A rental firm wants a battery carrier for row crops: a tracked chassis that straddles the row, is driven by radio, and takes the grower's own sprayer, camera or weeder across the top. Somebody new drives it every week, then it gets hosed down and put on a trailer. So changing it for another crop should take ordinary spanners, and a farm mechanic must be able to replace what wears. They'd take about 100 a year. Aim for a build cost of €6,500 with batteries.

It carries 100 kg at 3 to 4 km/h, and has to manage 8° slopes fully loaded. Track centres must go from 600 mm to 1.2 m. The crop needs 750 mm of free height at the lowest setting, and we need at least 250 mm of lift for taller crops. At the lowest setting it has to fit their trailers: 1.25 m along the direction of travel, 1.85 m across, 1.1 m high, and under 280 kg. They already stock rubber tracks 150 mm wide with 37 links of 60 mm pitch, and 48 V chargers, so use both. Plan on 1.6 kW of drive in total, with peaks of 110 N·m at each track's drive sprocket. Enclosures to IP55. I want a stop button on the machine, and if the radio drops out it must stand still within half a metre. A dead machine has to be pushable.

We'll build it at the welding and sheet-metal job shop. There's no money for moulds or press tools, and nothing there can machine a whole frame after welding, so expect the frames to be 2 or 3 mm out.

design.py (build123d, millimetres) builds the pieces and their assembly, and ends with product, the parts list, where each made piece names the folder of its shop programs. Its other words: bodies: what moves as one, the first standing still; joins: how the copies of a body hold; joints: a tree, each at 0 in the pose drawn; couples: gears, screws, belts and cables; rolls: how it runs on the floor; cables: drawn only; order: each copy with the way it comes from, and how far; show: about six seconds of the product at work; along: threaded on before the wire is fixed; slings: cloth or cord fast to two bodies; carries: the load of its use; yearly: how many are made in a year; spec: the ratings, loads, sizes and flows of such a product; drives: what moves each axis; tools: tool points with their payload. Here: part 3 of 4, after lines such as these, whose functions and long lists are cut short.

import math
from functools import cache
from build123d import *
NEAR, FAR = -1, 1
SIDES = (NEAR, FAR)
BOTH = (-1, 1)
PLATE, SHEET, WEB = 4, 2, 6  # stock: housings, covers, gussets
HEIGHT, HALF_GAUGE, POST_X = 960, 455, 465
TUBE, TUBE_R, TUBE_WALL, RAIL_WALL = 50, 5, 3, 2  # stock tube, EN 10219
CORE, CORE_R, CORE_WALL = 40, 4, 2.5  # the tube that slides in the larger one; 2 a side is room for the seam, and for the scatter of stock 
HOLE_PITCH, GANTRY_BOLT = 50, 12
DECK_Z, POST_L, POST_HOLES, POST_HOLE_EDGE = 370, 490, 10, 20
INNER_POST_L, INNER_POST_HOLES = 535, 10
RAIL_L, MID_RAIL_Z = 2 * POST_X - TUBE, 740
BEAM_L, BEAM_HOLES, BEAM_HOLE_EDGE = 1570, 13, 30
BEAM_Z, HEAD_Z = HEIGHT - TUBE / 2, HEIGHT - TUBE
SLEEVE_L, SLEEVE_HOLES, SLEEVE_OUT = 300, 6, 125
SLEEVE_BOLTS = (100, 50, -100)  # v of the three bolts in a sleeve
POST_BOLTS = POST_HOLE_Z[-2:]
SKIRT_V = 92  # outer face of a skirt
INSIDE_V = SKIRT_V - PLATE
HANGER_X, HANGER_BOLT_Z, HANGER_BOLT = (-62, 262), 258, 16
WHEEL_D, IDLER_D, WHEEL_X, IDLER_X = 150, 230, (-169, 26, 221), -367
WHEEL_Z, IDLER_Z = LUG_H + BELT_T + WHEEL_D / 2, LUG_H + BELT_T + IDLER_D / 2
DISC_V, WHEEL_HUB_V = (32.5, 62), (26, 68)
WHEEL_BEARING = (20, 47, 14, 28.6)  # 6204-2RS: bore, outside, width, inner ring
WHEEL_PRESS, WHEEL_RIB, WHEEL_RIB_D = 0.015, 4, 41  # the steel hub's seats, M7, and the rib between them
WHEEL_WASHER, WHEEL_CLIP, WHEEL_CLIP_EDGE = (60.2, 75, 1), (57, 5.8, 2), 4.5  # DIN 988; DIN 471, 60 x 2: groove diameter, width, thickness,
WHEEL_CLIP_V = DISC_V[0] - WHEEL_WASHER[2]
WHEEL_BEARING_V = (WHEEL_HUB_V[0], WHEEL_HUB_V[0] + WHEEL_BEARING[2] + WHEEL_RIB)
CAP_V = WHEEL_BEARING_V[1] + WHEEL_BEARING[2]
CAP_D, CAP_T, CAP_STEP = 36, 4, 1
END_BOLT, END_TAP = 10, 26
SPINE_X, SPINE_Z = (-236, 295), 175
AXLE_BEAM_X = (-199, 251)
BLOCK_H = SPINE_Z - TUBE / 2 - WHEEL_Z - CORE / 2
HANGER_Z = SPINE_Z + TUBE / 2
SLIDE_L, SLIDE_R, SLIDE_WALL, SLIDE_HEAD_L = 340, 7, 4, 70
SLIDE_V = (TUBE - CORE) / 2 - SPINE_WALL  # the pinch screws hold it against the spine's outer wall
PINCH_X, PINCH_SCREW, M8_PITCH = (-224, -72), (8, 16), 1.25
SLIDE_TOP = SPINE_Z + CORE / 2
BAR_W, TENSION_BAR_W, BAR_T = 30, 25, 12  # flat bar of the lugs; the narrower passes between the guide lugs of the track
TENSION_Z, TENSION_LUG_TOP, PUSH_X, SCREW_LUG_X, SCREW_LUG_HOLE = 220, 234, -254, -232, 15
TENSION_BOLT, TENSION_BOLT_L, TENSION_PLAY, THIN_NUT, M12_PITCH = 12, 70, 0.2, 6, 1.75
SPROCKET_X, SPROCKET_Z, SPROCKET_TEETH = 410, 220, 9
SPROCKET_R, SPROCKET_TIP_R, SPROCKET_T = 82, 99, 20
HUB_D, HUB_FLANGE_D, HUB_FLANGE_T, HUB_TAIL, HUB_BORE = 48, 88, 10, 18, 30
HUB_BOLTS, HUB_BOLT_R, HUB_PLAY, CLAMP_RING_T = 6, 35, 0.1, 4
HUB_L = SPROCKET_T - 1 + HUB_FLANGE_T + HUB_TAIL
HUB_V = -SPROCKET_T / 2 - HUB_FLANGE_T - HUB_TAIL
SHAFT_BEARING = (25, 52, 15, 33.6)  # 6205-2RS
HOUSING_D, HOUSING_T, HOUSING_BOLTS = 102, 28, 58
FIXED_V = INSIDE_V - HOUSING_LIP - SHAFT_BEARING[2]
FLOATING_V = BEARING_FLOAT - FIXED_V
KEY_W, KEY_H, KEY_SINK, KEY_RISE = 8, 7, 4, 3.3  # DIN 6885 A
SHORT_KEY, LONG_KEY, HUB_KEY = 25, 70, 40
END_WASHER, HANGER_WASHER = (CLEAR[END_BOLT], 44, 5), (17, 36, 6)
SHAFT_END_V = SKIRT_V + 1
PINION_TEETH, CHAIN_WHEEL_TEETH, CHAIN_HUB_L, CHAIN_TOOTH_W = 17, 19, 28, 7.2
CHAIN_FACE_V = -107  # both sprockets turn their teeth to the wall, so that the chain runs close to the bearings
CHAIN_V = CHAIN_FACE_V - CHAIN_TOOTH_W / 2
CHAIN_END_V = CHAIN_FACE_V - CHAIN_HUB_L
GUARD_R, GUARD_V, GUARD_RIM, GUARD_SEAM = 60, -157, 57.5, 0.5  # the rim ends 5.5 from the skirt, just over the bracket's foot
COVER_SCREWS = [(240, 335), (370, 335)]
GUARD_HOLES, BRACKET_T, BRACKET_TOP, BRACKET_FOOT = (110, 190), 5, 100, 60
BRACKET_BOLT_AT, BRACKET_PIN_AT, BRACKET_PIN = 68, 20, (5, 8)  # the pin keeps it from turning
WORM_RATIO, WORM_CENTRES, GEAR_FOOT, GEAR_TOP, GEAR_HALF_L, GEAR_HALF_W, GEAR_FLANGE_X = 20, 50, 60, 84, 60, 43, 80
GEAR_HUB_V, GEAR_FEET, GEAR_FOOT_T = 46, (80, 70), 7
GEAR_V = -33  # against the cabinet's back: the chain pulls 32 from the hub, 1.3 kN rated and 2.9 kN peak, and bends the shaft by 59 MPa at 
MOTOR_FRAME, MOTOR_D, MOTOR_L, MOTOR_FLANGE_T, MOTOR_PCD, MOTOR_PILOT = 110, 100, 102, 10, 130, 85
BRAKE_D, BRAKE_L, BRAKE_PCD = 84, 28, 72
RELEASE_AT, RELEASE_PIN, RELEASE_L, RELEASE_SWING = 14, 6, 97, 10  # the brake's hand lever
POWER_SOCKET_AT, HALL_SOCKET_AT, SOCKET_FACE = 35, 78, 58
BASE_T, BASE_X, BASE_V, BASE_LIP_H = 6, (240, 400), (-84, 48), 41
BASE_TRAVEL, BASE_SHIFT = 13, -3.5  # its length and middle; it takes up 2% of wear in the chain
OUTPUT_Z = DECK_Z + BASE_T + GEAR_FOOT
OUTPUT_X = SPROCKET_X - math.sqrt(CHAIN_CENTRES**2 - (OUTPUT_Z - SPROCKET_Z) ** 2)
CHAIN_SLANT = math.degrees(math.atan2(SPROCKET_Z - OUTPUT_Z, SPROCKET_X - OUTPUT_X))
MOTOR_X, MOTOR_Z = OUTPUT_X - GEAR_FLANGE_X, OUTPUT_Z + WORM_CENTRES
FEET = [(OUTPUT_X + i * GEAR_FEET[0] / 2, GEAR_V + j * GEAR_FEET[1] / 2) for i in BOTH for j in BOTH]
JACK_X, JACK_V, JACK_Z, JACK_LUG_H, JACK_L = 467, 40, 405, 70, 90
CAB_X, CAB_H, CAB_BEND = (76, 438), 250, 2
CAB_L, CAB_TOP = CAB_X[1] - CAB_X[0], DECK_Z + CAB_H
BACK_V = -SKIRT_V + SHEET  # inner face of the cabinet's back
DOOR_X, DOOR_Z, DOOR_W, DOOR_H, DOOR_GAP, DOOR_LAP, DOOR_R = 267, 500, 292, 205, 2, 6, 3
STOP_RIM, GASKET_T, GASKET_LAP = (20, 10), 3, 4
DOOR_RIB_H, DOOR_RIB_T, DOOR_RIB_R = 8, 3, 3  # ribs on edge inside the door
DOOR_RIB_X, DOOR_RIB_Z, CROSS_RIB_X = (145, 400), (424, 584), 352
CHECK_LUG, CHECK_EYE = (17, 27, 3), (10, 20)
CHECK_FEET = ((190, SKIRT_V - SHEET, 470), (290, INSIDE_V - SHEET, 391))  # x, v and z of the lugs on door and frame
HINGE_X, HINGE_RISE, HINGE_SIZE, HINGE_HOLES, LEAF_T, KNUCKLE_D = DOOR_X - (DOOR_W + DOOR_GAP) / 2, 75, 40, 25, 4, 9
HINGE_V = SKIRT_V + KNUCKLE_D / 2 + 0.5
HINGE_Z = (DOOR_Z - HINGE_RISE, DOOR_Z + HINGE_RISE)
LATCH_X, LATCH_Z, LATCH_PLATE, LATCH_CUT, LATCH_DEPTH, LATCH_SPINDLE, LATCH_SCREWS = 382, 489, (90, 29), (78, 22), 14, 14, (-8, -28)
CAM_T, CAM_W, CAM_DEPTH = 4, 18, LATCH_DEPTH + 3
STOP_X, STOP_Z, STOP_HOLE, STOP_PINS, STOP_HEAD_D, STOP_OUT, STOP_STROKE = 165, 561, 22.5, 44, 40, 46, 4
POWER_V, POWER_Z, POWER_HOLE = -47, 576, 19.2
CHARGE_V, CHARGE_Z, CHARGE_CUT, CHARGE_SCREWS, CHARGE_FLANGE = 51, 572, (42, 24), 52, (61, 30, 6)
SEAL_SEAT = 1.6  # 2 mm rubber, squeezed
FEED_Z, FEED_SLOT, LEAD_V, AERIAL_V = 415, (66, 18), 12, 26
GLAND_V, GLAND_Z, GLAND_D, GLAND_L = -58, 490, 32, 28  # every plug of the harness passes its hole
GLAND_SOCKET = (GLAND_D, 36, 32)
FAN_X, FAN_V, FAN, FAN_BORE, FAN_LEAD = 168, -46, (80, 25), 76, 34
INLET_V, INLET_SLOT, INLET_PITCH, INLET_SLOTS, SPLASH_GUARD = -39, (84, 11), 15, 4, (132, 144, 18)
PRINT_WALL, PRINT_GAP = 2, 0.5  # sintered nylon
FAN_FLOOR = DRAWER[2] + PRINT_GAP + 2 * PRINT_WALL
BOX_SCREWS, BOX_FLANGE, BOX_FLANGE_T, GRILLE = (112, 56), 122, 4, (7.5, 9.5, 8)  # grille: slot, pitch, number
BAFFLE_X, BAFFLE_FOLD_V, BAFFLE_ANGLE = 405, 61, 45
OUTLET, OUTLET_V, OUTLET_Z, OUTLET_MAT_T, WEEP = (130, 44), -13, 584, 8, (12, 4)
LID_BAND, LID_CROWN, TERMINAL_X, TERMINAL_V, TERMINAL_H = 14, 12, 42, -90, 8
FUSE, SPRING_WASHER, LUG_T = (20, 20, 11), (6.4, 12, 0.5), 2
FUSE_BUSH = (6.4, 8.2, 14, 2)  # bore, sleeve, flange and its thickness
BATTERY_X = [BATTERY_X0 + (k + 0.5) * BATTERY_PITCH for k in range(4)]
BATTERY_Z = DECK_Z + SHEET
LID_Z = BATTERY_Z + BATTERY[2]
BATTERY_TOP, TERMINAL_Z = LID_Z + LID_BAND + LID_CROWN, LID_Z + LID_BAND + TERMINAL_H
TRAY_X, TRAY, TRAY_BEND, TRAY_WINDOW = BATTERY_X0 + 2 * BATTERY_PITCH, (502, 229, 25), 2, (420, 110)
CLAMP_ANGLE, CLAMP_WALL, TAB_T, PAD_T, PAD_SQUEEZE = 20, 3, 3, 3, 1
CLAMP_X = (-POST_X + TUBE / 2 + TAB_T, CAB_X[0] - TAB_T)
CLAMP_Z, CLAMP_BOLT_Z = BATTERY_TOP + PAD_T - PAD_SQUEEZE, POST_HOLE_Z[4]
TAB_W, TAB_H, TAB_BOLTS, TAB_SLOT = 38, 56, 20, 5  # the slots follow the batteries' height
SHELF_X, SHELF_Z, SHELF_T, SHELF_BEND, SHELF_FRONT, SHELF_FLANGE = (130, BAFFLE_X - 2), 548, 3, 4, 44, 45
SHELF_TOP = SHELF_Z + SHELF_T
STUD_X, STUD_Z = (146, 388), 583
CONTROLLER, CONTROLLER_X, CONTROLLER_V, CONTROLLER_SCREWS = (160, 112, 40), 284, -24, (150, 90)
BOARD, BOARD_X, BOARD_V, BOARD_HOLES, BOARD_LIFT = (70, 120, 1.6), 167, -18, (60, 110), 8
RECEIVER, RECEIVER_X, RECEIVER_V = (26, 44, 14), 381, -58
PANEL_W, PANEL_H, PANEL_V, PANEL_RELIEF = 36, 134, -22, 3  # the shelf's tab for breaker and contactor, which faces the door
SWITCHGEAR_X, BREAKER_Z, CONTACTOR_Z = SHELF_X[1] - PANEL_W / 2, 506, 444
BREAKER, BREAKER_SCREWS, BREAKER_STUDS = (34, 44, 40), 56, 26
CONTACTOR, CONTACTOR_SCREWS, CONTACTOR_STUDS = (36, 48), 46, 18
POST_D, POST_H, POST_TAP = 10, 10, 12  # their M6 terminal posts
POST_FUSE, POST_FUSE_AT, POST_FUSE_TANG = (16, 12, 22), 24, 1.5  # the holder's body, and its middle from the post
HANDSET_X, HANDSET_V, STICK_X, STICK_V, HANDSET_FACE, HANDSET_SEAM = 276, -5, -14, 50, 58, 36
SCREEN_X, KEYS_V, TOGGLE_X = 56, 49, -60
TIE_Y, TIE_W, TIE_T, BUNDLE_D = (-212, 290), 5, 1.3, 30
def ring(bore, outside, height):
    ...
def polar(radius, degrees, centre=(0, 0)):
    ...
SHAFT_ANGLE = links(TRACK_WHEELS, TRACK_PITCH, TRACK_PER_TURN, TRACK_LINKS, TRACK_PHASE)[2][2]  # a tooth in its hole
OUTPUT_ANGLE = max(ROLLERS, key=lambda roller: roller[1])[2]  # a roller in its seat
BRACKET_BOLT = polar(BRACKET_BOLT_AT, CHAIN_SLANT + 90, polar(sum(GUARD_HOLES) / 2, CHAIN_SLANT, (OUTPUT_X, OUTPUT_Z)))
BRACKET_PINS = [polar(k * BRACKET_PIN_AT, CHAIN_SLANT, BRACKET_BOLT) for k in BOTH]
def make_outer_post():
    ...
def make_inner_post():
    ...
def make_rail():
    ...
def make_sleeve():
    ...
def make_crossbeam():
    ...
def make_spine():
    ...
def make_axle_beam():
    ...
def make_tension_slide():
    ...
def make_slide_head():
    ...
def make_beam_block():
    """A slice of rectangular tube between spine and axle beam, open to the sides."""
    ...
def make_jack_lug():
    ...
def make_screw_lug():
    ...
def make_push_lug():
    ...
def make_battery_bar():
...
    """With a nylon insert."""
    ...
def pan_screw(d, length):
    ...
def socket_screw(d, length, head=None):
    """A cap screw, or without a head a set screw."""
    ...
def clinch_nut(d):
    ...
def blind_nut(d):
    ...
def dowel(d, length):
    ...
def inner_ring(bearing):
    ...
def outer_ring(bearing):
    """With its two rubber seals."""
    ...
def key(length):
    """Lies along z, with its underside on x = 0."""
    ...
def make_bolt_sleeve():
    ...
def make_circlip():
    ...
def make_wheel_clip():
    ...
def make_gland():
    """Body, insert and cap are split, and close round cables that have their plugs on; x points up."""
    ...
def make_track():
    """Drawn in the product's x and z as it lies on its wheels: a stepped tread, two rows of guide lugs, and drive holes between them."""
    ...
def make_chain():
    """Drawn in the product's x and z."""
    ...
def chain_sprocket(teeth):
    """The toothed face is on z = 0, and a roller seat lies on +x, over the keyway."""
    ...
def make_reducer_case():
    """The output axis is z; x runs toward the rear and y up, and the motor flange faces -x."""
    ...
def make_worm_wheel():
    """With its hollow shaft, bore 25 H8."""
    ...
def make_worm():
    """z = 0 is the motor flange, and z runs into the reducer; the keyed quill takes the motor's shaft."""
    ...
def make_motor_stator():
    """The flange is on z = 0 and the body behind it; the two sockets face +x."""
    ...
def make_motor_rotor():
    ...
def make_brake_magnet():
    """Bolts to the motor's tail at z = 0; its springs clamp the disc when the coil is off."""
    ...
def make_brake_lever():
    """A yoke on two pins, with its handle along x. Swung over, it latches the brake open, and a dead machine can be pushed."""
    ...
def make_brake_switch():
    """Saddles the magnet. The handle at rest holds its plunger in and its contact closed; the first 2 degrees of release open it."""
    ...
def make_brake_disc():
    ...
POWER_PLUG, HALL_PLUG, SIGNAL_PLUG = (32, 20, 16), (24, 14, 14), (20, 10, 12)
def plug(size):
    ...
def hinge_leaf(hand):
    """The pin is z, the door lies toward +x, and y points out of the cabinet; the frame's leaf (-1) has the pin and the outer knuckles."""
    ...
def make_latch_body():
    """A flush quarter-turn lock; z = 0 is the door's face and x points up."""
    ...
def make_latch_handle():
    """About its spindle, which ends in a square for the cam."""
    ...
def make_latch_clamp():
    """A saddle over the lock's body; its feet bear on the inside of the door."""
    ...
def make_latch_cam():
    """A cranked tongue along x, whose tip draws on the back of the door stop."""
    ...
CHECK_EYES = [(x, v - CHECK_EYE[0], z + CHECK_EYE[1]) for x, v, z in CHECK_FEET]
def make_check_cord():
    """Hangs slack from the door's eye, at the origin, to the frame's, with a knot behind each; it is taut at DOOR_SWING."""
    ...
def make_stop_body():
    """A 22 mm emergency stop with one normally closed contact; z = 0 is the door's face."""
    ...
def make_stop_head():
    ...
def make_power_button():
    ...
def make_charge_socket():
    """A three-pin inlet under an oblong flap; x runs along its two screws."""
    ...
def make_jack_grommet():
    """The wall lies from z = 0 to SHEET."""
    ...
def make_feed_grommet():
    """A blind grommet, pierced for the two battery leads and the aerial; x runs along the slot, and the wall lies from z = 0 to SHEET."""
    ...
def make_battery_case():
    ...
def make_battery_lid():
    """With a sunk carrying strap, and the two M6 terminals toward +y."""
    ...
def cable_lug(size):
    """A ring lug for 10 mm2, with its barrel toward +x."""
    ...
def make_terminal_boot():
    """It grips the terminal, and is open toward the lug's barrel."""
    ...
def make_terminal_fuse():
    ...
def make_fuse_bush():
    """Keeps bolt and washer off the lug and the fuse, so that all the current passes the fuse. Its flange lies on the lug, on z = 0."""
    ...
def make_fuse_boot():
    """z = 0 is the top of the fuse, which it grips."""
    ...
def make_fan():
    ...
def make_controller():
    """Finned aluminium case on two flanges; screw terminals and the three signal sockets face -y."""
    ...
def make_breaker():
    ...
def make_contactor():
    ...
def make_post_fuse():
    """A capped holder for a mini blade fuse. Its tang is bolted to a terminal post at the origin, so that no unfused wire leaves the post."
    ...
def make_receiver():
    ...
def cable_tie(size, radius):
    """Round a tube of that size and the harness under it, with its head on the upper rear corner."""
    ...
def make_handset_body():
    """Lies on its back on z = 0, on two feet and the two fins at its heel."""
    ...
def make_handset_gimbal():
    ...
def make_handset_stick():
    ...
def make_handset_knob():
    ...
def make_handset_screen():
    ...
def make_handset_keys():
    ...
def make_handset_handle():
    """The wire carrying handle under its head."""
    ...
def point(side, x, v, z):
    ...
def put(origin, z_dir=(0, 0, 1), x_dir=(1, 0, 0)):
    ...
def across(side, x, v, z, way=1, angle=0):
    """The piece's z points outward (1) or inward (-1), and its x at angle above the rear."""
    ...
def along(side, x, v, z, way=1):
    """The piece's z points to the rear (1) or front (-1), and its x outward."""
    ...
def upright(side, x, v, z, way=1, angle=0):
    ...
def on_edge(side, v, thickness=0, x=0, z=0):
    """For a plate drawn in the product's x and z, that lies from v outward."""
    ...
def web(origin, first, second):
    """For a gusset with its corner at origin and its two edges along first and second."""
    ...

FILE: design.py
def on_guard(side, v, way, length=0, width=0, turn=0):
    """On the chain's centre line, length down from the reducer's output and width to the rear."""
    x, z = polar(width, CHAIN_SLANT + 90, polar(length, CHAIN_SLANT, (OUTPUT_X, OUTPUT_Z)))
    return across(side, x, v, z, way, CHAIN_SLANT + turn)


def on_inlet(side, height):
    """Over the air inlet, with the piece's y toward the door."""
    return put(point(side, FAN_X, FAN_V, DECK_Z + height), x_dir=(side, 0, 0))


def on_handset(x, y, z):
    return upright(NEAR, HANDSET_X, HANDSET_V, CAB_TOP) * Pos(x, y, z)


CORNERS = [(side, end) for side in SIDES for end in BOTH]
STATIONS = [(side, x, z) for side in SIDES for x, z in [(IDLER_X, IDLER_Z)] + [(x, WHEEL_Z) for x in WHEEL_X]]
DISCS = [(side, x, z, way) for side, x, z in STATIONS for way in (1, -1)]
HOUSINGS = [(side, way) for side in SIDES for way in (1, -1)]
SHAFT_BEARING_V = {1: FIXED_V, -1: FLOATING_V}
HOUSING_HOLES = grid(SPROCKET_X, SPROCKET_Z, (HOUSING_BOLTS, HOUSING_BOLTS))
HUB_HOLES = [polar(HUB_BOLT_R, SHAFT_ANGLE + 30 + k * 360 / HUB_BOLTS, (SPROCKET_X, SPROCKET_Z)) for k in range(HUB_BOLTS)]

SHAFT_ENDS = [(side, *end) for side in SIDES for end in ((SPROCKET_X, SHAFT_END_V, SPROCKET_Z, 1), (SPROCKET_X, CHAIN_END_V, SPROCKET_Z, -1), (OUTPUT_X, GEAR_V + GEAR_HUB_V, OUTPUT_Z, 1), (OUTPUT_X, CHAIN_END_V, OUTPUT_Z, -1))]
GANTRY_BOLTS = ([(side, end, 0, z) for side, end in CORNERS for z in POST_BOLTS]
                + [(side, end, v, BEAM_Z) for side, end in CORNERS for v in SLEEVE_BOLTS] + [(NEAR, -1, 0, CLAMP_BOLT_Z)])
MOUTHS = [(0, sum(POST_BOLTS) / 2), (SLEEVE_OUT - HOLE_PITCH, BEAM_Z), (SLEEVE_OUT - SLEEVE_L + HOLE_PITCH, BEAM_Z)]  # v and z of the shims in a post, and at both ends of a sleeve
SHIMS = [(side, end, wall, *mouth) for side, end in CORNERS for mouth in MOUTHS for wall in BOTH]
GRIPS = [TUBE] * (len(GANTRY_BOLTS) - 1) + [TUBE + TAB_T]
TERMINALS = [(x + k * TERMINAL_X, k) for x in BATTERY_X for k in BOTH]  # minus to the front, plus to the rear
FUSE_X, FUSE_TOP = TERMINALS[-1][0], TERMINAL_Z + FUSE[2]
FUSE_WASHER_Z = FUSE_TOP + LUG_T + FUSE_BUSH[3]
CHECK_SKEW = math.degrees(math.atan2(CHECK_EYES[1][1] - CHECK_EYES[0][1], CHECK_EYES[1][0] - CHECK_EYES[0][0]))
BRAKE_X = MOTOR_X - MOTOR_L
BOARD_Z = SHELF_Z + BOARD_LIFT
CONTROLLER_FACE = CONTROLLER_V + CONTROLLER[1] / 2
BREAKER_TOP, BREAKER_IN, BREAKER_OUT = PANEL_V + BREAKER[2] + POST_H, BREAKER_Z + BREAKER_STUDS / 2, BREAKER_Z - BREAKER_STUDS / 2
CONTACTOR_TOP, CONTACTOR_IN, CONTACTOR_OUT = PANEL_V + CONTACTOR[1] + POST_H, CONTACTOR_Z + CONTACTOR_STUDS / 2, CONTACTOR_Z - CONTACTOR_STUDS / 2
POST_SEATS = [(BREAKER_TOP, BREAKER_IN), (BREAKER_TOP + POST_FUSE_TANG, BREAKER_OUT), (CONTACTOR_TOP, CONTACTOR_IN), (CONTACTOR_TOP + POST_FUSE_TANG, CONTACTOR_OUT)]

if __name__ == "__main__":
    assembly = Compound(children=[
        # track housings
        upright(NEAR, 0, 0, DECK_Z, -1) * make_near_deck(),  # Near deck-1
        upright(FAR, 0, 0, DECK_Z, -1) * make_far_deck(),  # Far deck-1
        *[upright(s, FAN_X, 0, DECK_Z - PLATE - SPLASH_GUARD[2]) * make_splash_guard() for s in SIDES],  # Splash guard
        *[on_edge(s, INSIDE_V, PLATE) * make_outer_skirt() for s in SIDES],  # Outer skirt
        *[on_edge(s, -SKIRT_V, PLATE) * make_inner_skirt() for s in SIDES],  # Inner skirt
        *[upright(s, e * POST_X, 0, DECK_Z) * make_outer_post() for s, e in CORNERS],  # Outer post
        *[along(s, -RAIL_L / 2, 0, z) * make_rail() for s in SIDES for z in (MID_RAIL_Z, BEAM_Z)],  # Rail
        *[web(point(s, -POST_X, k * TUBE / 2, DECK_Z), (0, s * k, 0), (0, 0, 1)) * make_foot_gusset() for s in SIDES for k in BOTH],  # Foot gusset
        *[upright(s, JACK_X + BAR_T / 2, k * JACK_V, DECK_Z) * make_jack_lug() for s in SIDES for k in BOTH],  # Jack lug
        upright(NEAR, 0, 0, 0) * make_near_cabinet_shell(),  # Near cabinet shell-1
        upright(FAR, 0, 0, 0) * make_far_cabinet_shell(),  # Far cabinet shell-1
        on_edge(NEAR, -SKIRT_V, SHEET) * make_near_cabinet_back(),  # Near cabinet back-1
        on_edge(FAR, -SKIRT_V, SHEET) * make_far_cabinet_back(),  # Far cabinet back-1
        upright(NEAR, 0, 0, 0) * make_near_baffle(),  # Near baffle-1
        upright(FAR, 0, 0, 0) * make_far_baffle(),  # Far baffle-1
        *[on_edge(s, INSIDE_V, PLATE) * make_door_frame() for s in SIDES],  # Door frame
        *[on_edge(s, INSIDE_V - SHEET, SHEET, DOOR_X, DOOR_Z) * make_door_stop() for s in SIDES],  # Door stop
        upright(NEAR, TRAY_X, 0, DECK_Z) * make_battery_tray(),  # Battery tray-1
        # portal
        *[upright(s, e * POST_X, 0, HEAD_Z - INNER_POST_L) * make_inner_post() for s, e in CORNERS],  # Inner post
        *[across(s, e * POST_X, SLEEVE_OUT, BEAM_Z, -1) * make_sleeve() for s, e in CORNERS],  # Sleeve
        *[web(point(s, e * POST_X, CORE / 2, HEAD_Z), (0, s, 0), (0, 0, -1)) * make_outer_gusset() for s, e in CORNERS],  # Outer gusset
        *[web(point(s, e * POST_X, -CORE / 2, HEAD_Z), (0, -s, 0), (0, 0, -1)) * make_inner_gusset() for s, e in CORNERS],  # Inner gusset
        *[web(point(s, e * (POST_X - CORE / 2), 0, HEAD_Z), (-e, 0, 0), (0, 0, -1)) * make_rail_gusset() for s, e in CORNERS],  # Rail gusset
        *[put((e * POST_X, -BEAM_L / 2, BEAM_Z), (0, 1, 0)) * make_crossbeam() for e in BOTH],  # Crossbeam
        *[along(s, e * POST_X + k * (TUBE / 2 - TUBE_WALL), v, z, -k) * Rot(0, 0, 90 * (z != BEAM_Z)) * make_shim() for s, e, k, v, z in SHIMS],  # Shim
        *[along(s, e * (POST_X + TUBE / 2), v, z, e) * hex_bolt(GANTRY_BOLT, 70) for s, e, v, z in GANTRY_BOLTS],  # Gantry bolt
        *[along(s, e * (POST_X + TUBE / 2 - grip), v, z, -e) * ring(*WASHER[12]) for (s, e, v, z), grip in zip(GANTRY_BOLTS, GRIPS)],  # Gantry washer
        *[along(s, e * (POST_X + TUBE / 2 - grip - WASHER[12][2]), v, z, -e) * lock_nut(GANTRY_BOLT) for (s, e, v, z), grip in zip(GANTRY_BOLTS, GRIPS)],  # Gantry nut
        # wheel carriers and tensioners
        *[along(s, SPINE_X[0], 0, SPINE_Z) * make_spine() for s in SIDES],  # Spine
        *[along(s, AXLE_BEAM_X[0], 0, WHEEL_Z) * make_axle_beam() for s in SIDES],  # Axle beam
        *[across(s, x, CORE_R - CORE / 2, WHEEL_Z + (CORE + BLOCK_H) / 2) * make_beam_block() for s in SIDES for x in WHEEL_X],  # Beam block
        *[upright(s, x, 0, HANGER_Z, 1, 90) * make_hanger() for s in SIDES for x in HANGER_X],  # Hanger
        *[across(s, x, k * SKIRT_V, HANGER_BOLT_Z, k) * make_hanger_washer() for s, k in HOUSINGS for x in HANGER_X],  # Hanger washer
        *[across(s, x, k * (SKIRT_V + HANGER_WASHER[2]), HANGER_BOLT_Z, k, 30) * hex_bolt(HANGER_BOLT, 20) for s, k in HOUSINGS for x in HANGER_X],  # Hanger bolt
        *[upright(s, SCREW_LUG_X + BAR_T / 2, 0, HANGER_Z) * make_screw_lug() for s in SIDES],  # Screw lug
        *[across(s, x, -TUBE / 2, SPINE_Z, -1) * hex_nut(PINCH_SCREW[0]) for s in SIDES for x in PINCH_X],  # Pinch nut
        *[across(s, x, SLIDE_V - CORE / 2 - PINCH_SCREW[1], SPINE_Z, -1) * hex_bolt(*PINCH_SCREW) for s in SIDES for x in PINCH_X],  # Pinch screw
        *[along(s, IDLER_X + CORE / 2, SLIDE_V, SPINE_Z) * make_tension_slide() for s in SIDES],  # Tension slide
        *[upright(s, IDLER_X, 0, SLIDE_TOP - SLIDE_HEAD_L, 1, 90) * make_slide_head() for s in SIDES],  # Slide head
        *[upright(s, PUSH_X - BAR_T / 2, 0, SLIDE_TOP) * make_push_lug() for s in SIDES],  # Push lug
        *[along(s, SCREW_LUG_X + BAR_T + TENSION_PLAY, 0, TENSION_Z) * hex_bolt(TENSION_BOLT, TENSION_BOLT_L) for s in SIDES],  # Tension bolt
        *[along(s, SCREW_LUG_X - k * THIN_NUT, 0, TENSION_Z, -1) * hex_nut(TENSION_BOLT, THIN_NUT) for s in SIDES for k in range(2)],  # Tension lock nut
        # wheels
        *[across(s, x, -WHEEL_HUB_V[0], z) * make_axle_sleeve() for s, x, z in STATIONS],  # Axle sleeve
        *[across(s, x, 0, z) * make_axle() for s, x, z in STATIONS],  # Axle
        *[across(s, x, 0, z, k) * make_idler_wheel() for s, x, z, k in DISCS if x == IDLER_X],  # Idler wheel
        *[across(s, x, 0, z, k) * make_road_wheel() for s, x, z, k in DISCS if x != IDLER_X],  # Road wheel
        *[across(s, x, 0, z, k) * make_wheel_hub() for s, x, z, k in DISCS],  # Wheel hub
        *[across(s, x, k * WHEEL_CLIP_V, z, k) * ring(*WHEEL_WASHER) for s, x, z, k in DISCS],  # Wheel washer
        *[across(s, x, k * WHEEL_CLIP_V, z, -k) * make_wheel_clip() for s, x, z, k in DISCS],  # Wheel clip
        *[across(s, x, k * v, z, k) * inner_ring(WHEEL_BEARING) for s, x, z, k in DISCS for v in WHEEL_BEARING_V],  # Wheel bearing inner
        *[across(s, x, k * v, z, k) * outer_ring(WHEEL_BEARING) for s, x, z, k in DISCS for v in WHEEL_BEARING_V],  # Wheel bearing outer
        *[across(s, x, k * (WHEEL_BEARING_V[1] - WHEEL_RIB), z, k) * make_bearing_spacer() for s, x, z, k in DISCS],  # Bearing spacer
        *[across(s, x, k * CAP_V, z, k) * make_axle_cap() for s, x, z, k in DISCS],  # Axle cap
        *[across(s, x, k * (CAP_V + CAP_T), z, k, 30) * hex_bolt(END_BOLT, 25) for s, x, z, k in DISCS],  # Axle bolt
        *[on_edge(s, 0) * make_track() for s in SIDES],  # Track
        # track shafts
        *[across(s, SPROCKET_X, 0, SPROCKET_Z, 1, SHAFT_ANGLE) * make_track_shaft() for s in SIDES],  # Track shaft
        *[across(s, SPROCKET_X, HUB_KEY_V, SPROCKET_Z, 1, SHAFT_ANGLE) * Pos(HUB_BORE / 2 - KEY_SINK, 0) * key(HUB_KEY) for s in SIDES],  # Hub key
        *[across(s, SPROCKET_X, HUB_V, SPROCKET_Z, 1, SHAFT_ANGLE) * make_sprocket_hub() for s in SIDES],  # Sprocket hub
        *[across(s, SPROCKET_X, HUB_V + HUB_L, SPROCKET_Z) * make_hub_spacer() for s in SIDES],  # Hub spacer
        *[across(s, SPROCKET_X, -SPROCKET_T / 2, SPROCKET_Z, 1, SHAFT_ANGLE) * make_track_sprocket() for s in SIDES],  # Track sprocket
        *[across(s, x, -SPROCKET_T / 2, z) * make_bolt_sleeve() for s in SIDES for x, z in HUB_HOLES],  # Bolt sleeve
        *[across(s, SPROCKET_X, SPROCKET_T / 2, SPROCKET_Z, 1, SHAFT_ANGLE) * make_clamp_ring() for s in SIDES],  # Clamp ring
        *[across(s, x, SPROCKET_T / 2 + CLAMP_RING_T, z) * ring(*WASHER[8]) for s in SIDES for x, z in HUB_HOLES],  # Sprocket washer
        *[across(s, x, SPROCKET_T / 2 + CLAMP_RING_T + WASHER[8][2], z) * hex_bolt(8, 35) for s in SIDES for x, z in HUB_HOLES],  # Sprocket bolt
        *[across(s, SPROCKET_X, k * INSIDE_V, SPROCKET_Z, -k) * make_bearing_housing() for s, k in HOUSINGS],  # Bearing housing
        *[across(s, SPROCKET_X, SHAFT_BEARING_V[k], SPROCKET_Z, k) * inner_ring(SHAFT_BEARING) for s, k in HOUSINGS],  # Shaft bearing inner
        *[across(s, SPROCKET_X, SHAFT_BEARING_V[k], SPROCKET_Z, k) * outer_ring(SHAFT_BEARING) for s, k in HOUSINGS],  # Shaft bearing outer
        *[across(s, SPROCKET_X, FIXED_V, SPROCKET_Z, -1) * make_circlip() for s in SIDES],  # Circlip
        *[across(s, x, k * SKIRT_V, z, k) * ring(*WASHER[8]) for s, k in HOUSINGS for x, z in HOUSING_HOLES],  # Housing washer
        *[across(s, x, k * (SKIRT_V + WASHER[8][2]), z, k) * hex_bolt(8, 25) for s, k in HOUSINGS for x, z in HOUSING_HOLES],  # Housing bolt
        *[across(s, SPROCKET_X, SHAFT_END_V, SPROCKET_Z, -1) * make_end_collar() for s in SIDES],  # End collar
        *[across(s, x, CHAIN_FACE_V, z) * make_chain_collar() for s in SIDES for x, z in ((SPROCKET_X, SPROCKET_Z), (OUTPUT_X, OUTPUT_Z))],  # Chain collar
        *[across(s, x, v, z, k) * make_end_washer() for s, x, v, z, k in SHAFT_ENDS],  # End washer
        *[across(s, x, v + k * END_WASHER[2], z, k, 30) * hex_bolt(END_BOLT, 25) for s, x, v, z, k in SHAFT_ENDS],  # End bolt
        # chain drives
        *[across(s, x, CHAIN_KEY_V, z, 1, a) * Pos(25 / 2 - KEY_SINK, 0) * key(SHORT_KEY) for s in SIDES for x, z, a in ((SPROCKET_X, SPROCKET_Z, SHAFT_ANGLE), (OUTPUT_X, OUTPUT_Z, OUTPUT_ANGLE))],  # Chain key
        *[across(s, SPROCKET_X, CHAIN_FACE_V, SPROCKET_Z, -1, SHAFT_ANGLE) * chain_sprocket(CHAIN_WHEEL_TEETH) for s in SIDES],  # Chain wheel
        *[across(s, OUTPUT_X, CHAIN_FACE_V, OUTPUT_Z, -1, OUTPUT_ANGLE) * chain_sprocket(PINION_TEETH) for s in SIDES],  # Chain pinion
        *[on_edge(s, CHAIN_V) * make_chain() for s in SIDES],  # Chain
        *[on_guard(s, -SKIRT_V, -1, sum(GUARD_HOLES) / 2, 0, 90) * make_guard_bracket() for s in SIDES],  # Guard bracket
        *[on_guard(s, -SKIRT_V - BRACKET_T, -1, sum(GUARD_HOLES) / 2, BRACKET_BOLT_AT) * hex_bolt(8, 16) for s in SIDES],  # Bracket bolt
        *[across(s, BRACKET_BOLT[0], -INSIDE_V, BRACKET_BOLT[1]) * hex_nut(8) for s in SIDES],  # Bracket nut
        *[across(s, x, -SKIRT_V - BRACKET_T, z) * dowel(*BRACKET_PIN) for s in SIDES for x, z in BRACKET_PINS],  # Bracket pin
        *[on_guard(s, GUARD_V, 1) * make_guard_face() for s in SIDES],  # Guard face
        *[on_guard(s, GUARD_V + SHEET, 1) * make_guard_rim() for s in SIDES],  # Guard rim
        *[on_guard(s, GUARD_V + SHEET + GUARD_RIM, 1) * make_guard_lip() for s in SIDES],  # Guard lip
        *[on_edge(s, -SKIRT_V - SHEET, SHEET) * make_window_cover() for s in SIDES],  # Window cover
        *[across(s, x, -SKIRT_V - SHEET, z, -1) * pan_screw(5, 8) for s in SIDES for x, z in COVER_SCREWS],  # Cover screw
        *[on_guard(s, GUARD_V, -1, length) * pan_screw(5, 8) for s in SIDES for length in GUARD_HOLES],  # Guard screw
        # motors and reducers
        upright(NEAR, BASE_X[1], 0, DECK_Z, 1, 180) * make_near_drive_base(),  # Near drive base-1
        upright(FAR, BASE_X[1], 0, DECK_Z, 1, 180) * make_far_drive_base(),  # Far drive base-1
        *[upright(s, x, v, DECK_Z - PLATE, -1) * ring(*WASHER[8]) for s in SIDES for x, v in FEET],  # Foot washer
        *[upright(s, x, v, DECK_Z - PLATE - WASHER[8][2], -1) * hex_bolt(8, 30) for s in SIDES for x, v in FEET],  # Foot bolt
        *[upright(s, x, v, DECK_Z + BASE_T + GEAR_FOOT_T, 1, 90) * lock_nut(8) for s in SIDES for x, v in FEET],  # Foot nut
        *[along(s, BASE_X[1] + JACK_L, k * JACK_V, JACK_Z) * socket_screw(8, JACK_L) for s in SIDES for k in BOTH],  # Jack screw
        *[along(s, JACK_X, k * JACK_V, JACK_Z, -1) * hex_nut(8) for s in SIDES for k in BOTH],  # Jack nut
        *[on_edge(s, GEAR_V, 0, OUTPUT_X, OUTPUT_Z) * make_reducer_case() for s in SIDES],  # Reducer case
        *[across(s, OUTPUT_X, GEAR_V, OUTPUT_Z, 1, OUTPUT_ANGLE) * make_worm_wheel() for s in SIDES],  # Worm wheel
        *[along(s, MOTOR_X, GEAR_V, MOTOR_Z) * make_worm() for s in SIDES],  # Worm
        *[across(s, OUTPUT_X, 0, OUTPUT_Z, 1, OUTPUT_ANGLE) * make_output_shaft() for s in SIDES],  # Output shaft
        *[across(s, OUTPUT_X, GEAR_V, OUTPUT_Z, 1, OUTPUT_ANGLE) * Pos(25 / 2 - KEY_SINK, 0) * key(LONG_KEY) for s in SIDES],  # Output key
        *[across(s, OUTPUT_X + BASE_SHIFT, BACK_V, OUTPUT_Z) * make_window_gasket() for s in SIDES],  # Window gasket
        *[along(s, BAFFLE_X, k * JACK_V, JACK_Z) * make_jack_grommet() for s in SIDES for k in BOTH],  # Jack grommet
        *[along(s, MOTOR_X, GEAR_V, MOTOR_Z) * make_motor_stator() for s in SIDES],  # Motor stator
        *[along(s, MOTOR_X, GEAR_V, MOTOR_Z) * make_motor_rotor() for s in SIDES],  # Motor rotor
        *[along(s, MOTOR_X - MOTOR_FLANGE_T, GEAR_V, MOTOR_Z, -1) * Pos(*polar(MOTOR_PCD / 2, 45 + 90 * k)) * socket_screw(8, 20, 13) for s in SIDES for k in range(4)],  # Motor screw
        *[along(s, BRAKE_X, GEAR_V, MOTOR_Z, -1) * make_brake_magnet() for s in SIDES],  # Brake magnet
        *[along(s, BRAKE_X, GEAR_V, MOTOR_Z, -1) * make_brake_disc() for s in SIDES],  # Brake disc
        *[along(s, BRAKE_X - RELEASE_AT, GEAR_V, MOTOR_Z, -1) * make_brake_lever() for s in SIDES],  # Brake lever
        *[along(s, BRAKE_X, GEAR_V, MOTOR_Z, -1) * make_brake_switch() for s in SIDES],  # Brake switch
        *[along(s, BRAKE_X - BRAKE_L + 5, GEAR_V, MOTOR_Z, -1) * Pos(*polar(BRAKE_PCD / 2, 120 * k)) * socket_screw(4, 30, 7) for s in SIDES for k in range(3)],  # Brake screw
        *[across(s, MOTOR_X - POWER_SOCKET_AT, GEAR_V + SOCKET_FACE, MOTOR_Z) * plug(POWER_PLUG) for s in SIDES],  # Motor plug
        *[across(s, MOTOR_X - HALL_SOCKET_AT, GEAR_V + SOCKET_FACE, MOTOR_Z) * plug(HALL_PLUG) for s in SIDES],  # Hall plug
        # cooling
        *[on_inlet(s, 0) * make_filter_box() for s in SIDES],  # Filter box
        *[upright(s, x, v, DECK_Z + BOX_FLANGE_T) * pan_screw(4, 10) for s in SIDES for x, v in BOX_HOLES],  # Box screw
        *[on_inlet(s, FAN_FLOOR) * make_fan() for s in SIDES],  # Fan
        *[on_inlet(s, 0) * make_filter_drawer() for s in SIDES],  # Filter drawer
        *[on_inlet(s, PRINT_WALL) * make_inlet_mat() for s in SIDES],  # Inlet mat
        *[along(s, BAFFLE_X, OUTLET_V, OUTLET_Z, -1) * make_outlet_mat() for s in SIDES],  # Outlet mat
        # doors
        *[on_edge(s, INSIDE_V, GASKET_T, DOOR_X, DOOR_Z) * make_door_gasket() for s in SIDES],  # Door gasket
        *[on_edge(s, SKIRT_V - SHEET, SHEET) * make_door() for s in SIDES],  # Door
        *[upright(s, DOOR_RIB_X[0], SKIRT_V - SHEET, z + s * DOOR_RIB_T / 2, -s) * make_door_rib() for s in SIDES for z in DOOR_RIB_Z],  # Door rib
        *[put(point(s, CROSS_RIB_X - s * DOOR_RIB_T / 2, SKIRT_V - SHEET, DOOR_RIB_Z[0] + DOOR_RIB_T / 2), (s, 0, 0), (0, 0, 1)) * make_door_cross_rib() for s in SIDES],  # Door cross rib
        *[across(s, x, SKIRT_V - SHEET, z, -1) * clinch_nut(5) for s in SIDES for x, z in hinge_screws(1)],  # Door nut
        *[upright(s, HINGE_X, HINGE_V, z, s) * hinge_leaf(-1) for s in SIDES for z in HINGE_Z],  # Frame leaf
        *[upright(s, HINGE_X, HINGE_V, z, s) * hinge_leaf(1) for s in SIDES for z in HINGE_Z],  # Door leaf
        *[across(s, x, SKIRT_V + LEAF_T, z) * pan_screw(5, 10) for s in SIDES for leaf in BOTH for x, z in hinge_screws(leaf)],  # Hinge screw
        *[across(s, LATCH_X, SKIRT_V, LATCH_Z, 1, 90) * make_latch_body() for s in SIDES],  # Latch body
        *[across(s, LATCH_X, SKIRT_V, LATCH_Z + LATCH_SPINDLE, 1, 90) * make_latch_handle() for s in SIDES],  # Latch handle
        *[across(s, LATCH_X, SKIRT_V, LATCH_Z, 1, 90) * make_latch_clamp() for s in SIDES],  # Latch clamp
        *[across(s, LATCH_X, SKIRT_V - LATCH_DEPTH - 2.5, LATCH_Z + z, -1) * pan_screw(4, 10) for s in SIDES for z in LATCH_SCREWS],  # Latch screw

        *[across(s, LATCH_X, SKIRT_V, LATCH_Z + LATCH_SPINDLE) * make_latch_cam() for s in SIDES],  # Latch cam
        *[across(s, LATCH_X, SKIRT_V - CAM_DEPTH - CAM_T, LATCH_Z + LATCH_SPINDLE, -1) * pan_screw(5, 8) for s in SIDES],  # Cam screw
        *[put(point(s, x + s * CHECK_LUG[2] / 2, v, z), (-s, 0, 0), (0, -s, 0)) * make_check_lug() for s in SIDES for x, v, z in CHECK_FEET],  # Check lug
        *[upright(s, *CHECK_EYES[0], 1, s * CHECK_SKEW) * make_check_cord() for s in SIDES],  # Check cord
        *[across(s, STOP_X, SKIRT_V, STOP_Z) * make_stop_body() for s in SIDES],  # Stop body
        *[across(s, STOP_X, SKIRT_V, STOP_Z) * make_stop_head() for s in SIDES],  # Stop head
        *[across(s, STOP_X, SKIRT_V - SHEET, STOP_Z, -1) * make_stop_seal() for s in SIDES],  # Stop seal
        *[across(s, STOP_X, SKIRT_V - SHEET - SEAL_SEAT, STOP_Z, -1) * hex_nut(22, 4, 26) for s in SIDES],  # Stop nut
        # cabinet fittings
        along(NEAR, CAB_X[0], POWER_V, POWER_Z, -1) * make_power_button(),  # Power button-1
        along(NEAR, CAB_X[0] + SHEET, POWER_V, POWER_Z) * hex_nut(19, 3, 22),  # Power button nut-1
        along(NEAR, CAB_X[0], CHARGE_V, CHARGE_Z, -1) * make_socket_gasket(),  # Socket gasket-1
        along(NEAR, CAB_X[0] - SEAL_SEAT, CHARGE_V, CHARGE_Z, -1) * make_charge_socket(),  # Charge socket-1
        *[along(NEAR, CAB_X[0] + SHEET, CHARGE_V + k * CHARGE_SCREWS / 2, CHARGE_Z) * clinch_nut(3) for k in BOTH],  # Socket nut
        *[along(NEAR, CAB_X[0] - SEAL_SEAT - 3, CHARGE_V + k * CHARGE_SCREWS / 2, CHARGE_Z, -1) * pan_screw(3, 10) for k in BOTH],  # Socket screw
        along(NEAR, CAB_X[0], 0, FEED_Z) * make_feed_grommet(),  # Feed grommet-1
        along(FAR, CAB_X[0] + SHEET, 0, 0) * make_wall_blank(),  # Wall blank-1
        *[put(point(s, CAB_X[1], GLAND_V, GLAND_Z), (1, 0, 0), (0, 0, 1)) * make_gland() for s in SIDES],  # Gland
        *[along(s, CAB_X[1] - SHEET, GLAND_V, GLAND_Z, -1) * ring(*GLAND_SOCKET) for s in SIDES],  # Gland socket
        # electrics
        *[across(NEAR, x, -SKIRT_V, STUD_Z) * ring(0, 5, 12) for x in STUD_X],  # Shelf stud
        upright(NEAR, 0, 0, SHELF_Z) * make_shelf(),  # Shelf-1
        *[across(NEAR, x, BACK_V + SHELF_T, STUD_Z) * lock_nut(5) for x in STUD_X],  # Shelf nut
        *[upright(NEAR, x, v, SHELF_Z, -1) * clinch_nut(4) for x, v in CONTROLLER_HOLES],  # Shelf clinch nut
        *[across(NEAR, x, PANEL_V - SHELF_T, z, -1) * clinch_nut(4) for x, z in SWITCHGEAR_HOLES],  # Switchgear nut
        upright(NEAR, CONTROLLER_X, CONTROLLER_V, SHELF_TOP) * make_controller(),  # Controller-1
        *[upright(NEAR, x, v, SHELF_TOP + 3) * pan_screw(4, 8) for x, v in CONTROLLER_HOLES],  # Controller screw
        *[across(NEAR, CONTROLLER_X + k * 30, CONTROLLER_FACE, SHELF_TOP + 26) * plug(SIGNAL_PLUG) for k in (-1, 0, 1)],  # Signal plug
        across(NEAR, SWITCHGEAR_X, PANEL_V, BREAKER_Z) * make_breaker(),  # Breaker-1
        across(NEAR, SWITCHGEAR_X, PANEL_V, CONTACTOR_Z) * make_contactor(),  # Contactor-1
        *[across(NEAR, x, PANEL_V + 3, z) * pan_screw(4, 8) for x, z in SWITCHGEAR_HOLES],  # Switchgear screw
        across(NEAR, SWITCHGEAR_X, BREAKER_TOP, BREAKER_OUT, 1, 180) * make_post_fuse(),  # Supply fuse-1
        across(NEAR, SWITCHGEAR_X, CONTACTOR_TOP, CONTACTOR_OUT, 1, 180) * make_post_fuse(),  # Link fuse-1
        *[across(NEAR, SWITCHGEAR_X, v, z) * ring(*SPRING_WASHER) for v, z in POST_SEATS],  # Post washer
        *[across(NEAR, SWITCHGEAR_X, v + SPRING_WASHER[2], z) * hex_bolt(6, 10) for v, z in POST_SEATS],  # Post bolt
        *[upright(NEAR, x, v, SHELF_Z) * ring(3, 4.2, BOARD_LIFT) for x, v in BOARD_POSTS],  # Board standoff
        upright(NEAR, BOARD_X, BOARD_V, BOARD_Z) * make_interface_board(),  # Interface board-1
        *[upright(NEAR, x, v, BOARD_Z + BOARD[2]) * pan_screw(3, 6) for x, v in BOARD_POSTS],  # Board screw
        upright(NEAR, RECEIVER_X, RECEIVER_V, SHELF_TOP) * make_receiver(),  # Receiver-1
        # batteries
        *[upright(NEAR, x, 0, BATTERY_Z) * make_battery_case() for x in BATTERY_X],  # Battery case
        *[upright(NEAR, x, 0, LID_Z) * make_battery_lid() for x in BATTERY_X],  # Battery lid
        upright(NEAR, FUSE_X, TERMINAL_V, TERMINAL_Z) * make_terminal_fuse(),  # Terminal fuse-1
        upright(NEAR, FUSE_X, TERMINAL_V, FUSE_TOP, 1, 90) * cable_lug(8),  # Fuse lug-1
        upright(NEAR, FUSE_X, TERMINAL_V, FUSE_TOP + LUG_T) * make_fuse_bush(),  # Fuse bush-1
        *[upright(NEAR, x, TERMINAL_V, TERMINAL_Z, 1, 90) * cable_lug(6) for x, _ in TERMINALS[:-1]],  # Cable lug
        *[upright(NEAR, x, TERMINAL_V, FUSE_WASHER_Z if x == FUSE_X else TERMINAL_Z + LUG_T) * ring(*SPRING_WASHER) for x, _ in TERMINALS],  # Terminal washer
        *[upright(NEAR, x, TERMINAL_V, TERMINAL_Z + LUG_T + SPRING_WASHER[2]) * hex_bolt(6, 12) for x, _ in TERMINALS[:-1]],  # Terminal bolt
        upright(NEAR, FUSE_X, TERMINAL_V, FUSE_WASHER_Z + SPRING_WASHER[2]) * hex_bolt(6, 25),  # Fuse bolt-1
        upright(NEAR, FUSE_X, TERMINAL_V, FUSE_TOP, 1, 90) * make_fuse_boot(),  # Fuse boot-1
        *[upright(NEAR, x, TERMINAL_V, TERMINAL_Z, 1, 90) * make_terminal_boot() for x, k in TERMINALS[:-1] if k > 0],  # Plus boot
        *[upright(NEAR, x, TERMINAL_V, TERMINAL_Z, 1, 90) * make_terminal_boot() for x, k in TERMINALS if k < 0],  # Minus boot
        upright(NEAR, TRAY_X, 0, CLAMP_Z - PAD_T) * make_battery_pad(),  # Battery pad-1
        along(NEAR, CLAMP_X[1], -CLAMP_ANGLE / 2, CLAMP_Z, -1) * make_battery_bar(),  # Battery bar-1
        along(NEAR, CLAMP_X[0], 0, CLAMP_Z, -1) * make_post_tab(),  # Post tab-1
        along(NEAR, CAB_X[0], 0, CLAMP_Z, -1) * make_cabinet_tab(),  # Cabinet tab-1
        *[along(NEAR, CAB_X[0] + SHEET, k * TAB_BOLTS / 2, CLAMP_BOLT_Z) * blind_nut(6) for k in BOTH],  # Tab nut
        *[along(NEAR, CLAMP_X[1], k * TAB_BOLTS / 2, CLAMP_BOLT_Z, -1) * ring(*WASHER[6]) for k in BOTH],  # Tab washer
        *[along(NEAR, CLAMP_X[1] - WASHER[6][2], k * TAB_BOLTS / 2, CLAMP_BOLT_Z, -1) * hex_bolt(6, 12) for k in BOTH],  # Tab bolt
        # harness ties and handset
        put((POST_X, TIE_Y[0], BEAM_Z), (0, -1, 0)) * cable_tie(CORE, CORE_R),  # Beam tie-1
        put((POST_X, TIE_Y[1], BEAM_Z), (0, -1, 0)) * cable_tie(TUBE, TUBE_R),  # Sleeve tie-1
        on_handset(0, 0, 0) * make_handset_body(),  # Handset body-1
        *[on_handset(STICK_X, k * STICK_V, HANDSET_FACE - 3) * make_handset_gimbal() for k in BOTH],  # Handset gimbal
        *[on_handset(STICK_X, k * STICK_V, HANDSET_FACE + 2) * make_handset_stick() for k in BOTH],  # Handset stick
        *[on_handset(-62, y, HANDSET_FACE) * make_handset_knob() for y in (-62, 0, 62)],  # Handset knob
        on_handset(SCREEN_X, 0, HANDSET_FACE) * make_handset_screen(),  # Handset screen-1
        *[on_handset(SCREEN_X, k * KEYS_V, HANDSET_FACE) * make_handset_keys() for k in BOTH],  # Handset keys
        on_handset(0, 0, 0) * make_handset_handle(),  # Handset handle-1
    ])

# ======================================================================= product
NAME = {NEAR: "near", FAR: "far"}
BLACK, ZINC, DULL, POLYMER, RUBBER = "#1d1f20 paint", "zinc steel", "#54575c paint", "#232425 plastic", "black rubber"
S235, C45, FREE_STEEL, DC01 = "mild steel S235", "steel C45", "free-cutting steel 11SMnPb30", "steel DC01"


def copies(name, count):
    return [f"{name}-{k + 1}" for k in range(count)]


def of(side, name, each=1):
    """The copies of a piece on one side, of which there are each."""
    return copies(name, 2 * each)[:each] if side == NEAR else copies(name, 2 * each)[each:]


def one(side, name):
    return of(side, name)[0]


def every(side, **counts):
    return [copy for name, each in counts.items() for copy in of(side, name.replace("_", " "), each)]


def made(names, material, finish, **more):
    return {name: {"folder": name.lower().replace(" ", "_"), "material": material, "finish": finish, **more} for name in names.split(", ")}


def bought(names, what, finish=None, **more):
    return {name: {"bought": what, **({"finish": finish} if finish else {}), **more} for name in names.split(", ")}


def thread(d, pitch, start, end, male=False):
    return {"male": male, "d": d, "pitch": pitch, "from": list(start), "to": list(end)}


def post_threads(height, studs):
    return [thread(6, 1, (0, k * studs / 2, height + POST_H), (0, k * studs / 2, height + POST_H - POST_TAP)) for k in BOTH]


MOTOR = "brushless DC motor 48 V 800 W 2500 rpm, 110 frame, with Hall sensors"
REDUCER = "worm reducer size 050, 20:1, hollow shaft 25, sealed and filled for life"
BRAKE = "spring-applied motor brake 48 V 12 W 2 N m with a latching hand release and its monitoring switch"
BATTERY_NAME = "sealed lead-acid battery 12 V 52 Ah"
HANDSET = "2.4 GHz two-stick radio handset with a stop switch and its own battery"
LATCH = "flush quarter-turn cabinet lock 90 x 29 with its panel seal, IP65"
STOP = "emergency stop button 22 mm, 40 mm head, 1 NC, 60 V 3 A, IP65"
LOCKED = " with a locking and sealing patch"  # DIN 267-27 and -28

PIECES = {
    **made("Near deck, Far deck, Outer skirt, Inner skirt, Outer post, Rail, Foot gusset, Jack lug, Door frame, Inner post, Sleeve, Outer gusset, Inner gusset, Rail gusset, Crossbeam, "
           "Spine, Axle beam, Beam block, Hanger, Screw lug, Tension slide, Slide head, Axle sleeve, Near drive base, Far drive base, Guard bracket, Guard lip, Check lug, Battery bar, Post tab, Cabinet tab", S235, BLACK),
    **made("Push lug", S235, BLACK, threads=[thread(TENSION_BOLT, M12_PITCH, *[(k * BAR_T / 2, 0, TENSION_Z - SLIDE_TOP) for k in BOTH])]),
    **made("End washer", S235, ZINC), **made("Hanger washer", S235, DULL), **made("Clamp ring", S235, "blackened steel"),
    **made("Near cabinet shell, Far cabinet shell, Near cabinet back, Far cabinet back, Door stop, Door, Battery tray, Guard face, Guard rim, Window cover, Splash guard, Near baffle, Far baffle", DC01, BLACK),
    **made("Shim", "stainless steel 304", "stainless steel"),
    **made("Road wheel, Idler wheel, Track sprocket", "HDPE", POLYMER),
    **made("Axle, Track shaft, Output shaft", C45, ZINC),
    **made("Bearing spacer, Axle cap, End collar, Chain collar, Hub spacer, Sprocket hub", FREE_STEEL, ZINC), **made("Wheel hub", FREE_STEEL, BLACK),
    **made("Bearing housing", "aluminium 6061-T6", "aluminium"),
    **made("Shelf", "aluminium 5052-H32", "aluminium"),
    **made("Filter box, Filter drawer", "PA12", "dark grey plastic"),
    **made("Door gasket, Window gasket, Inlet mat, Outlet mat, Battery pad", "foam", RUBBER),
    **made("Socket gasket, Stop seal, Wall blank", "rubber EPDM", RUBBER),
    **made("Interface board", "FR4", "green"),
    **made("Door rib, Door cross rib", S235, BLACK),
    **bought("Track", "rubber track 150 x 60 x 37 with aramid cord", "#4a5058 rubber", material="rubber NR", grams=7000),
    **bought("Chain", "roller chain ISO 606 08B-1, 56 links with a joining link", "blackened steel", material="steel", grams=500),
    **bought("Chain wheel", "chain sprocket 08B-1, 19 teeth, hardened, bore 25 with keyway", "blackened steel", material="steel"),
    **bought("Chain pinion", "chain sprocket 08B-1, 17 teeth, hardened, bore 25 with keyway", "blackened steel", material="steel"),
    # All bearings are 2RS.
    **bought("Wheel bearing inner, Wheel bearing outer", "BEARING 6204", "blackened steel"),
    **bought("Shaft bearing inner, Shaft bearing outer", "BEARING 6205"),
    **bought("Circlip", "internal retaining clip DIN 472 52 x 2", "blackened steel", material="spring steel", flexible=True),
    **bought("Wheel clip", "external retaining clip DIN 471 60 x 2", "blackened steel", material="spring steel", flexible=True),
    **bought("Wheel washer", "shim washer DIN 988 60 x 75 x 1", ZINC, material="steel"),
    **bought("Bolt sleeve", "compression limiter for M8, 13.1 x 9 x 20", ZINC, material="steel"),
    **bought("Hub key", "parallel key DIN 6885 A 8 x 7 x 40", "steel", material="steel"),
    **bought("Chain key", "parallel key DIN 6885 A 8 x 7 x 25", "steel", material="steel"),
    **bought("Output key", "parallel key DIN 6885 A 8 x 7 x 70", "steel", material="steel"),
    **bought("Reducer case", REDUCER, "#8fa3b8 paint", material="aluminium", grams=2300,
             threads=[thread(8, 1.25, (-GEAR_FLANGE_X, *polar(MOTOR_PCD / 2, a, (WORM_CENTRES, 0))), (14 - GEAR_FLANGE_X, *polar(MOTOR_PCD / 2, a, (WORM_CENTRES, 0)))) for a in range(45, 360, 90)]),
    **bought("Worm wheel", REDUCER, "bronze", material="bronze", grams=850),
    **bought("Worm", REDUCER, "steel", material="steel", grams=350),
    **bought("Motor stator", MOTOR, "black paint", material="aluminium", grams=3300,
             threads=[thread(4, 0.7, (*polar(BRAKE_PCD / 2, a), -MOTOR_L), (*polar(BRAKE_PCD / 2, a), 10 - MOTOR_L)) for a in (0, 120, 240)]),
    **bought("Motor rotor", MOTOR, "steel", material="steel", grams=1400),
    **bought("Brake magnet", BRAKE, ZINC, material="steel", grams=780),
    **bought("Brake lever", BRAKE, ZINC, material="steel", grams=70),
    **bought("Brake switch", BRAKE, "black plastic", material="PBT-GF30 V0", grams=8),
    **bought("Brake disc", BRAKE, "dark grey plastic", material="bakelite", grams=40),
    **bought("Motor plug", "keyed angle plug, 3 poles, 60 V 50 A", "yellow plastic", material="PA6", grams=25),
    **bought("Hall plug", "keyed angle plug, 12 poles, 60 V 3 A", "black plastic", material="PA6", grams=10),
    **bought("Signal plug", "keyed signal plug, 8 poles, 60 V 3 A", "white plastic", material="PA6", grams=5),
    **bought("Controller", "dual-channel brushless motor controller 48 V 2 x 25 A (50 A peak) with CAN, RS-485, pulse and enable inputs, separate start and stop ramps, start from neutral only, and two low-side brake switches", "aluminium", material="aluminium", grams=900),
    **bought("Breaker", "surface-mount DC circuit breaker 58 V 63 A", "black plastic", material="PBT-GF30 V0", grams=120, threads=post_threads(BREAKER[2], BREAKER_STUDS)),
    **bought("Contactor", "sealed DC contactor 100 A, coil 48 V 4 W", "black plastic", material="PBT-GF30 V0", grams=190, threads=post_threads(CONTACTOR[1], CONTACTOR_STUDS)),
    **bought("Supply fuse", "stud-mount fuse holder M6 with a mini blade fuse 58 V 15 A", "black plastic", material="PBT-GF30 V0", grams=10),
    **bought("Link fuse", "stud-mount fuse holder M6 with a mini blade fuse 58 V 2 A", "black plastic", material="PBT-GF30 V0", grams=10),
    **bought("Receiver", "2.4 GHz three-channel radio receiver 5 V 0.1 A with fail-safe and a coaxial aerial, on foam tape", "black plastic", material="ABS", grams=15),
    **bought("Fan", "axial fan 80 x 25, 48 V 6 W, 120 m3/h free, 150 Pa, IP55", "black plastic", material="PBT-GF30 V0", grams=110),
    **bought("Stop body", STOP, "chrome", material="zinc", grams=60, threads=[thread(22, 1, (0, 0, 0), (0, 0, -16), True)]),
    **bought("Stop head", STOP, "#e0343c plastic", material="PC", grams=15),
    **bought("Stop nut", "panel nut M22 x 1", "chrome", material="brass", threads=[thread(22, 1, (0, 0, 0), (0, 0, 4))]),
    **bought("Power button", "momentary push button 19 mm with a green 48 V lamp, 60 V 3 A, IP65", "#1f9d4d plastic", material="PC", grams=25, threads=[thread(19, 1, (0, 0, 0), (0, 0, -16), True)]),
    **bought("Power button nut", "panel nut M19 x 1", "chrome", material="brass", threads=[thread(19, 1, (0, 0, 0), (0, 0, 3))]),
    **bought("Charge socket", "charging inlet with flap, plus, minus and pilot pins, 60 V 10 A", "black plastic", material="PA6", grams=30),
    **bought("Feed grommet", "oval grommet 66 x 18", RUBBER, material="rubber EPDM"),
    **bought("Gland", "split cable gland M32 x 1.5 with an insert for 7 and 10 mm, IP66", "black plastic", material="PA6", threads=[thread(GLAND_D, 1.5, (0, 0, 0), (0, 0, -10), True)]),
    **bought("Gland socket", "steel conduit coupler M32 x 1.5, 32 long, unplated", BLACK, material="steel", threads=[thread(GLAND_D, 1.5, (0, 0, 0), (0, 0, GLAND_SOCKET[2]))]),
    **bought("Jack grommet", "round grommet 7.5 for a hole of 12", RUBBER, material="rubber EPDM"),
    **bought("Battery case", BATTERY_NAME, "#2f9a9c plastic", material="ABS", grams=12800),
    **bought("Battery lid", BATTERY_NAME, "#2b2e33 plastic", material="ABS", grams=700,
             threads=[thread(6, 1, (k * TERMINAL_X, -TERMINAL_V, LID_BAND + TERMINAL_H), (k * TERMINAL_X, -TERMINAL_V, LID_BAND + TERMINAL_H - 13)) for k in BOTH]),
    **bought("Cable lug", "ring lug 10 mm2 M6", "copper", material="copper"),
    **bought("Fuse lug", "ring lug 10 mm2 M8", "copper", material="copper"),
    **bought("Terminal fuse", "single-bolt battery terminal fuse 58 V 100 A, hole 8.4", "black plastic", material="PBT-GF30 V0", grams=20),
    **bought("Fuse bush", "insulating shoulder bush for M6, glass-filled", "white plastic", material="PBT-GF30 V0"),
    **bought("Fuse boot", "terminal fuse cover, red", "#c0281e rubber", material="rubber EPDM"),
    **bought("Plus boot", "terminal boot, red", "#c0281e rubber", material="rubber EPDM"),
    **bought("Minus boot", "terminal boot, black", RUBBER, material="rubber EPDM"),
    **bought("Frame leaf, Door leaf", "butt hinge 40 x 40", "black paint", material="zinc"),
    **bought("Latch body", LATCH, "#d5d8de paint", material="zinc", threads=[thread(4, 0.7, (x, 0, -LATCH_DEPTH), (x, 0, 10 - LATCH_DEPTH)) for x in LATCH_SCREWS]),
    **bought("Latch handle", LATCH, "#d5d8de paint", material="zinc", threads=[thread(5, 0.8, (0, 0, 0.1 - CAM_DEPTH - CAM_T), (0, 0, 12.1 - CAM_DEPTH - CAM_T))]),
    **bought("Latch clamp", "saddle for a flush cabinet lock", ZINC, material="steel"),
    **bought("Latch cam", "cranked cam for a cabinet lock, 8 square", ZINC, material="steel"),
    **bought("Check cord", "braided nylon cord 3 mm, 2 kN", "black plastic", material="cord"),
    **bought("Beam tie, Sleeve tie", "cable tie 300 x 4.8", "white plastic", material="PA6", flexible=True),
    **bought("Handset body", HANDSET, "#dfe2e8 plastic", material="ABS", grams=800),
    **bought("Handset gimbal", HANDSET, "#555a66 plastic", material="ABS", grams=20),
    **bought("Handset stick", HANDSET, "#d9b25a paint", material="aluminium", grams=3),
    **bought("Handset knob, Handset keys", HANDSET, "black plastic", material="ABS", grams=2),
    **bought("Handset screen", HANDSET, "#33463d plastic", material="PC", grams=15),
    **bought("Handset handle", HANDSET, "chrome", material="steel", grams=18),
    **bought("Gantry bolt", "ISO4017 M12x70"), **bought("Gantry nut", "ISO7040 M12"), **bought("Gantry washer", "ISO7089 M12"),
    **bought("Hanger bolt", "ISO4017 M16x20" + LOCKED, DULL),
    **bought("Tension bolt", "ISO4017 M12x70" + LOCKED), **bought("Tension lock nut", "ISO4035 M12"),
    **bought("Axle bolt, End bolt", "ISO4017 M10x25" + LOCKED),
    **bought("Sprocket bolt", "ISO4017 M8x35" + LOCKED), **bought("Foot bolt", "ISO4017 M8x30" + LOCKED), **bought("Housing bolt", "ISO4017 M8x25" + LOCKED),
    **bought("Sprocket washer, Housing washer, Foot washer", "ISO7089 M8"),
    **bought("Foot nut", "ISO7040 M8"), **bought("Jack nut", "ISO4032 M8"),
    **bought("Jack screw", f"long socket set screw DIN 913, M8 x {JACK_L}", ZINC, material="alloy steel 42CrMo4", threads=[thread(8, M8_PITCH, (0, 0, 0), (0, 0, -JACK_L), True)]),
    **bought("Motor screw", "ISO4762 M8x20" + LOCKED), **bought("Brake screw", "ISO4762 M4x30" + LOCKED),
    **bought("Bracket bolt, Pinch screw", "ISO4017 M8x16" + LOCKED), **bought("Bracket nut, Pinch nut", "ISO4032 M8 unplated", BLACK), **bought("Bracket pin", "ISO2338 5x8"),
